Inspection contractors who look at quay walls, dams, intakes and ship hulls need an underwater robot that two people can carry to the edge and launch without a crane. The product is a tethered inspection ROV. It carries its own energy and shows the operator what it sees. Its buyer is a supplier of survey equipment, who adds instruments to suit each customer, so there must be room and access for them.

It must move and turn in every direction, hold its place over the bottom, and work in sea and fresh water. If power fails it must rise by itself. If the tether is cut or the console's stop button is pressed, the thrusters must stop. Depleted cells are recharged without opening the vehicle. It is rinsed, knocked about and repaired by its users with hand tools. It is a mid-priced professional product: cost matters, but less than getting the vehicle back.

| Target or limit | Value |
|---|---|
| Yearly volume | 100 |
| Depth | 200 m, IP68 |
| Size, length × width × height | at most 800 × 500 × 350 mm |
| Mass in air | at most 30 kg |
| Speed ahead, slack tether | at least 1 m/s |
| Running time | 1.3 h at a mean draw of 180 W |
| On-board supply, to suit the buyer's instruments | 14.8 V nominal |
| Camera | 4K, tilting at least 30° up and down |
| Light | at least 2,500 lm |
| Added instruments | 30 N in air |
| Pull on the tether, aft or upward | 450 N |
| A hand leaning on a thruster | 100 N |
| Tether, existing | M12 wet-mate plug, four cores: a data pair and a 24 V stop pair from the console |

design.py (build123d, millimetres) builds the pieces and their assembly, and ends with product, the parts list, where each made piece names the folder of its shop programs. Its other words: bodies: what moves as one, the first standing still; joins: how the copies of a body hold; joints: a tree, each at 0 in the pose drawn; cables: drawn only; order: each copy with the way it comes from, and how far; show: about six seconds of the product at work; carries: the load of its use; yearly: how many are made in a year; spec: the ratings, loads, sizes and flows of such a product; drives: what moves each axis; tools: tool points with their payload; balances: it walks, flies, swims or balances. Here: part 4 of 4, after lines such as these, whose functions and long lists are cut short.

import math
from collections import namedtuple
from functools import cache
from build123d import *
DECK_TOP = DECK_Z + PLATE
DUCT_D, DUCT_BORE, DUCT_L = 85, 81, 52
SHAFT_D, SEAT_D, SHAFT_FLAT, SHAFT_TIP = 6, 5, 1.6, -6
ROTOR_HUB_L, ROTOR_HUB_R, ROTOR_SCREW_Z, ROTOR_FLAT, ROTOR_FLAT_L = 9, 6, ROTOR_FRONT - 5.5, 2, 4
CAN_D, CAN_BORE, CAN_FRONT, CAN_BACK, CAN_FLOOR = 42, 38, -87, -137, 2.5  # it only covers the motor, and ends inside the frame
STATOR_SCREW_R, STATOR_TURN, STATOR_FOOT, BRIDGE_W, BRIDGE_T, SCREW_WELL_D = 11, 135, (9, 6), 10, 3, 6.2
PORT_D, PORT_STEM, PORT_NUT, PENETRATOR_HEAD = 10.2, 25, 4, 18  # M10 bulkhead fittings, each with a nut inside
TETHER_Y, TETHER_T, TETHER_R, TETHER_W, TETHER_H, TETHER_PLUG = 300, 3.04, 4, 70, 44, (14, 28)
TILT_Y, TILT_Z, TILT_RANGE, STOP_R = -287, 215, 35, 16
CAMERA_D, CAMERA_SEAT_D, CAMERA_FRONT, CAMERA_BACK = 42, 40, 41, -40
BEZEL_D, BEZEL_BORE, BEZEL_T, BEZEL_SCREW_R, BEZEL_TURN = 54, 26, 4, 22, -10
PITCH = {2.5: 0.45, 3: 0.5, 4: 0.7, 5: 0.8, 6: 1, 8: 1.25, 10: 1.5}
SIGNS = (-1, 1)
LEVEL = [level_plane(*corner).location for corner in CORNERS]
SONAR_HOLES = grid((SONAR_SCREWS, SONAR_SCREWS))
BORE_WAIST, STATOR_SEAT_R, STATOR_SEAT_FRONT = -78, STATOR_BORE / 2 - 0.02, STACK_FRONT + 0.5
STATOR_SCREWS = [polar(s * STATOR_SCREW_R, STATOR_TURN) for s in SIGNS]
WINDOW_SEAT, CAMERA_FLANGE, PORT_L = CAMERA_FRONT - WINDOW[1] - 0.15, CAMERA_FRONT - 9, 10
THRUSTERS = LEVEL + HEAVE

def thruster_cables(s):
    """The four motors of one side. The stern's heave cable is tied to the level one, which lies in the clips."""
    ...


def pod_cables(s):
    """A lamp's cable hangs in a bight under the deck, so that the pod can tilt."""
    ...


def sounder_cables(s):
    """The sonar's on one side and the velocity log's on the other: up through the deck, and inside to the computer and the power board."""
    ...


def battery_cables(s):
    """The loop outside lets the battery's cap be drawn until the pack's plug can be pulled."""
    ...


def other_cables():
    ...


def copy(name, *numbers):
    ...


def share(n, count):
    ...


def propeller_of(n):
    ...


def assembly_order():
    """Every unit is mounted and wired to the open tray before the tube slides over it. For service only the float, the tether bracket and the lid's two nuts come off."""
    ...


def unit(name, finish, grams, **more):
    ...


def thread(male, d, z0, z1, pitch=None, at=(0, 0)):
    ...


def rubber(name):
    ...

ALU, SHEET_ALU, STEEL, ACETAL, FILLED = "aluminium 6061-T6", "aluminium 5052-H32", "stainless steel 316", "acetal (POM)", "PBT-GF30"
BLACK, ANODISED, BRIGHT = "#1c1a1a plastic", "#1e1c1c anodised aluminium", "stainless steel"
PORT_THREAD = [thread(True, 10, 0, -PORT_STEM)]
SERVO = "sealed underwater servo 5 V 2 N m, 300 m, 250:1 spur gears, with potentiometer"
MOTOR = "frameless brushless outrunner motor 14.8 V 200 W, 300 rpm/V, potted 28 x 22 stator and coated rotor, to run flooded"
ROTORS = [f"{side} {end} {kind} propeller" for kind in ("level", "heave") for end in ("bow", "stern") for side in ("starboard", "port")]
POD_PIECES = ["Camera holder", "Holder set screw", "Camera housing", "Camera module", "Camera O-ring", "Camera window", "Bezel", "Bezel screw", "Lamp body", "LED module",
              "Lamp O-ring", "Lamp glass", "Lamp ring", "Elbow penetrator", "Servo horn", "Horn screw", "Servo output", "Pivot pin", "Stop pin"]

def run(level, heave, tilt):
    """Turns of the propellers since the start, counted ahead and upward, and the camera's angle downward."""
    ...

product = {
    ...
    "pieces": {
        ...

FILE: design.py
        "Battery O-ring": rubber("ORING 72x2.5"),
        "Camera O-ring": rubber("ORING 34x2"),
        "Lamp O-ring": rubber("ORING 24x1.5"),
        "Grommet": rubber("open cable grommet for a 14 hole, bore 10"),
        "Shaft bush": unit("flanged plain bearing 6 x 8 x 8 of carbon-filled PTFE, with water grooves", "dark grey plastic", 0.5, material="PTFE"),
        "Thrust washer": unit("lapped thrust washer 5 x 12 x 1, stainless", BRIGHT, 0.7, material=STEEL),
        "Horn bush": unit("flanged polymer plain bearing 10 x 12 x 7", BLACK, 0.6, material=ACETAL),  # a filled bearing compound
        "Pivot bush": unit("flanged polymer plain bearing 8 x 10 x 10", BLACK, 0.8, material=ACETAL),  # a filled bearing compound
        "Stator": unit(MOTOR, BLACK, 92, threads=[thread(False, 3, CAN_FRONT, CAN_FRONT - STATOR_FOOT[1], at=p) for p in STATOR_SCREWS]),
        "Rotor": unit(MOTOR, "dark grey paint", 58, threads=[{"male": False, "d": 3, "pitch": PITCH[3], "from": [ROTOR_HUB_R, 0, ROTOR_SCREW_Z], "to": [SEAT_D / 2, 0, ROTOR_SCREW_Z]}]),
        "Servo case": unit(SERVO, BLACK, 62),
        "Servo output": unit(SERVO, BRIGHT, 4),
        "Servo horn": unit("servo hub shaft with a journal of 10, 25 teeth, anodised aluminium", ANODISED, 6),
        "Penetrator": unit("cable penetrator M10 with compression gland for 4 to 6 mm and O-ring, 300 m", ANODISED, 11, threads=PORT_THREAD),
        "Power penetrator": unit("cable penetrator M10 with compression gland for 6.5 to 7.5 mm and O-ring, 300 m", ANODISED, 12, threads=PORT_THREAD),
        "Port nut": unit("bulkhead nut M10, 14 across flats, anodised aluminium", ANODISED, 1, threads=[thread(False, 10, 0, PORT_NUT)]),
        "Charge socket": unit("sealed charge socket M10 with O-ring and blanking cap, 2 pins, 10 A", ANODISED, 16, threads=PORT_THREAD),
        "Elbow penetrator": unit("potted elbow cable penetrator M10 with O-ring, 300 m", ANODISED, 7, threads=[thread(True, 10, 0, -PORT_L)]),
        "Vent plug": unit("pressure relief valve and vacuum test plug M10 with O-rings, opens at 0.7 bar", ANODISED, 8, threads=PORT_THREAD),
        "Depth sensor": unit("depth and temperature sensor 30 bar, 3.3 V, M10 with O-ring", ANODISED, 8, threads=PORT_THREAD),
        "Leak probe": unit("sponge-tip leak probe, two wires, self-adhesive", "white plastic", 0.5),
        "Main switch": unit("sealed rotary switch M10 with O-ring, 24 V 5 A", ANODISED, 12, threads=PORT_THREAD),
        "Anode": unit("zinc anode 16 x 6", "zinc", 8, material="zinc"),
        "Tether socket": unit("wet-mate bulkhead socket M12, 4 pins, with moulded tail", "black rubber", 45, threads=[thread(True, 12, 0, -16, 1.25)]),
        "Socket nut": unit("thin nut M12 x 1.25, A4", BRIGHT, 9, material=STEEL, threads=[thread(False, 12, 0, 6, 1.25)]),
        "Sonar": unit("down-looking sonar (echo sounder) 500 kHz, 6 degree beam, 14.8 V 2 W, 300 m", BLACK, 290, threads=[thread(False, 3, 0, -10, at=spot) for spot in SONAR_HOLES]),
        "Velocity log": unit("Doppler velocity log 1 MHz, four beams, 14.8 V 4 W, 300 m", BLACK, 190),
        "Fan": unit("fan 40 x 40 x 10, 5 V 0.5 W", BLACK, 14),
        "Battery": unit("lithium-ion battery 4S6P 14.8 V 18 Ah, 90 A, with balancing protection board, thermistor and pull strap", "blue plastic", 1150),
        "Speed controller": unit("sensorless brushless motor driver (ESC) 26 V 30 A, reversing", "dark blue plastic", 16),
        "Computer": unit("single-board computer 5 V 8 W with heat sink", "green plastic", 62),
        "Autopilot": unit("autopilot board 5 V 1 W with IMU and compass, 16 PWM outputs", "black plastic", 14),
        "Tether modem": unit("two-wire Ethernet tether modem 14.8 V 2 W", "blue plastic", 28),
        "Camera module": unit("4K camera module 5 V 2 W with wide-angle lens, 30 across", "black plastic", 28),
        "LED module": unit("COB LED lamp module 14.8 V 15 W 1500 lm with dimming driver, on an aluminium slug", "#f0d98a plastic", 13),
        "Camera window": unit("toughened glass window 34 x 6", "clear", 13, material="glass"),
        "Lamp glass": unit("toughened glass window 24 x 4", "clear", 4.5, material="glass"),
    },
    "bodies": {
        "frame": ["Bottom plate-1"],
        **{name: [f"{piece}-{n}" for piece in ("Propeller shaft", "Rotor", "Rotor set screw", "Thrust washer", "Shaft collar", "Spinner")] + [propeller_of(n)] for n, name in enumerate(ROTORS, 1)},
        "camera": [name for piece in POD_PIECES for name in copy(piece)] + ["Anode-3", "Anode screw-3"],
    },
    "joins": [
        *([f"Shaft bush-{k}", f"Thruster base-{n}", "press"] for n in range(1, 9) for k in share(n, 2)),  # in machined seats, between collar and rotor
        *([name, "Bottom plate-1" if n <= 8 else "Deck-1", "press"] for n, name in enumerate(copy("Cross nut"), 1)),
        *([name, "Tray-1", "press"] for name in copy("Standoff") + copy("Tall standoff")),
        *([f"Cable tie-{n}", f"Motor can-{n}", "tie"] for n in range(1, 9)),
        *([name, "Switch board-1", "press"] for name in copy("Lead terminal")),
        ["Pack plug-1", "Switch board-1", "solder"],
        *([name, "Computer-1", "press"] for name in copy("USB plug") + copy("Network plug", 1)),  # each is gripped by its socket
        ["Network plug-2", "Tether modem-1", "press"],
        ["Tray ring-1", "Tray-1", "snap"],
        *([name, "Tray-1", "glue"] for name in copy("Speed controller")),  # thermal tape, which peels for a change
        *([f"LED module-{n}", f"Lamp body-{n}", "glue"] for n in (1, 2)),  # thermal adhesive
        ["Camera module-1", "Camera housing-1", "glue"],
        ["Leak probe-1", "Electronics cap-1", "glue"],
        ["Battery pad-1", "Battery-1", "glue"],  # adhesive tape
        ["Battery pad-1", "Battery tube-1", "press"],  # 77 of foam in a bore of 76.2: it grips, and the pack's strap draws it out
        *([f"Spinner-{n}", f"Propeller shaft-{n}", "glue"] for n in range(1, 9)),  # thread locker
        ["Pivot bush-1", "Pivot plate-1", "press"],
        ["Horn bush-1", "Bearing plate-1", "press"],
        *([name, "Camera holder-1", "press"] for name in ("Pivot pin-1", "Stop pin-1")),  # the yoke's leg and the track's floor keep them from walking out
    ],
    "joints": [
        *({"name": name, "type": "hinge", "on": "frame", "moves": name, "at": list((place * Pos(0, 0, BORE_WAIST)).position), "axis": list(place.z_axis.direction)}
          for name, place in zip(ROTORS, THRUSTERS)),
        {"name": "camera tilt", "type": "hinge", "on": "frame", "moves": "camera", "at": [0, TILT_Y, TILT_Z], "axis": [1, 0, 0], "range": [-TILT_RANGE, TILT_RANGE]},
    ],
    "drives": [
        *({"joint": name, "by": [f"Stator-{n}", f"Rotor-{n}"], "rated": 0.35, "peak": 0.6, "speed": 21600} for n, name in enumerate(ROTORS, 1)),
        {"joint": "camera tilt", "by": ["Servo case-1", "Servo output-1"], "rated": 1, "peak": 2, "speed": 60},
    ],
    "tools": [{"on": "Bezel-1", "at": [0, TILT_Y - CAMERA_FRONT - BEZEL_T, TILT_Z + BEZEL_D / 2 - 8], "payload_kg": 0}],  # the camera carries nothing
    "balances": True,
    # Rails
    #   14.8 V, 90 A: battery, XT90 plug, the switch board's 100 A fuse and four transistors (worked by the main switch), its two M5 terminals, two 10 mm2 leads with lugs,
    #       the power board's M6 (plus) and M5 (minus) terminals, shunt
    #   14.8 V, 8 x 11 A rated, 19 A peak: power board's stop switch, 20 A fuse and XT30 outlet, speed controller, three-core cable, stator;
    #       the autopilot reads the shunt, holds the pack's current to 90 A by the throttles, and counts the charge
    #   14.8 V, 3 A fuse, for what is dry: tether modem, and the 5 V converter for computer (and camera, by its current-limited USB port), autopilot and fan
    #   14.8 V, 7.5 A fuse, for what is wet, each behind a resettable fuse of its own: two lamps, sonar, velocity log, and the tilt servo's own 5 V converter
    #   16.8 V, 10 A: charge socket, two 1.5 mm2 wires, the switch board's 15 A fuse and blocking diodes, XT90 plug, battery; its own board balances the cells
    # Signals
    #   stop: the console sends 24 V through its button down the tether's second pair, to the insulated coil of a relay that keeps the drives' rail on;
    #       the button, a cut, a short or the sea in a plug can only take that current away, which cuts the drives and leaves the rest live
    #   autopilot to power board: eight throttles, lamp dimming and servo pulse; back come battery voltage, battery current and the leak alarm
    #   power board to each speed controller: a throttle pair; leak probe to power board
    #   depth sensor to autopilot (I2C, with its 3.3 V); autopilot, camera, sonar and velocity log to computer; computer to modem, tether socket and console
    # Plugs on the power board: leads share a kind only where voltage and pin-out are the same
    #   outlets XT30, throttles PH 2, lamps XH 3, sonar and velocity log XH 2; servo PH 3, modem PH 4, computer VH 2, fan ZH 2, leak probe PicoBlade 2, stop pair Micro-Fit 2, autopilot PHD 16
    # A cable of several cores is drawn as one, and the boards' small plugs are left off
    "cables": [*(c for s in SIGNS for c in thruster_cables(s) + pod_cables(s) + sounder_cables(s) + battery_cables(s)), *other_cables()],
    "order": assembly_order(),
    "show": [
        {"light": True, "seconds": 0.5},
        {"move": run(0, -4, TILT_RANGE), "seconds": 1.5},
        {"move": run(6, -6, -TILT_RANGE), "seconds": 2.5},
        {"move": run(8, -2, 0), "seconds": 1.5},
    ],
    "carries": [{"on": ["Bottom plate-1"], "newtons": 30}],  # instruments, in place of ballast
    "spec": {
        "grams": 23000,
        "depth_m": 200, "volts": 14.8, "watts": 180, "run_hours": 1.3, "ip": 68, "use": "outdoor, wet",
        "loads": [*({"on": "Tether bracket-1", "newtons": 450, "way": way, "at": [-TETHER_PLUG[0], TETHER_Y, DECK_TOP + TETHER_PLUG[1]]}
                    for way in ([0, 1, 0], [0, 0, 1])),  # twice its weight on the tether, towed and hauled up
                  {"on": "Duct-1", "newtons": 100, "way": [0, 0, -1], "at": list((LEVEL[0] * Pos(0, DUCT_D / 2, -2)).position)}],  # a hand on a duct's mouth
    },
}
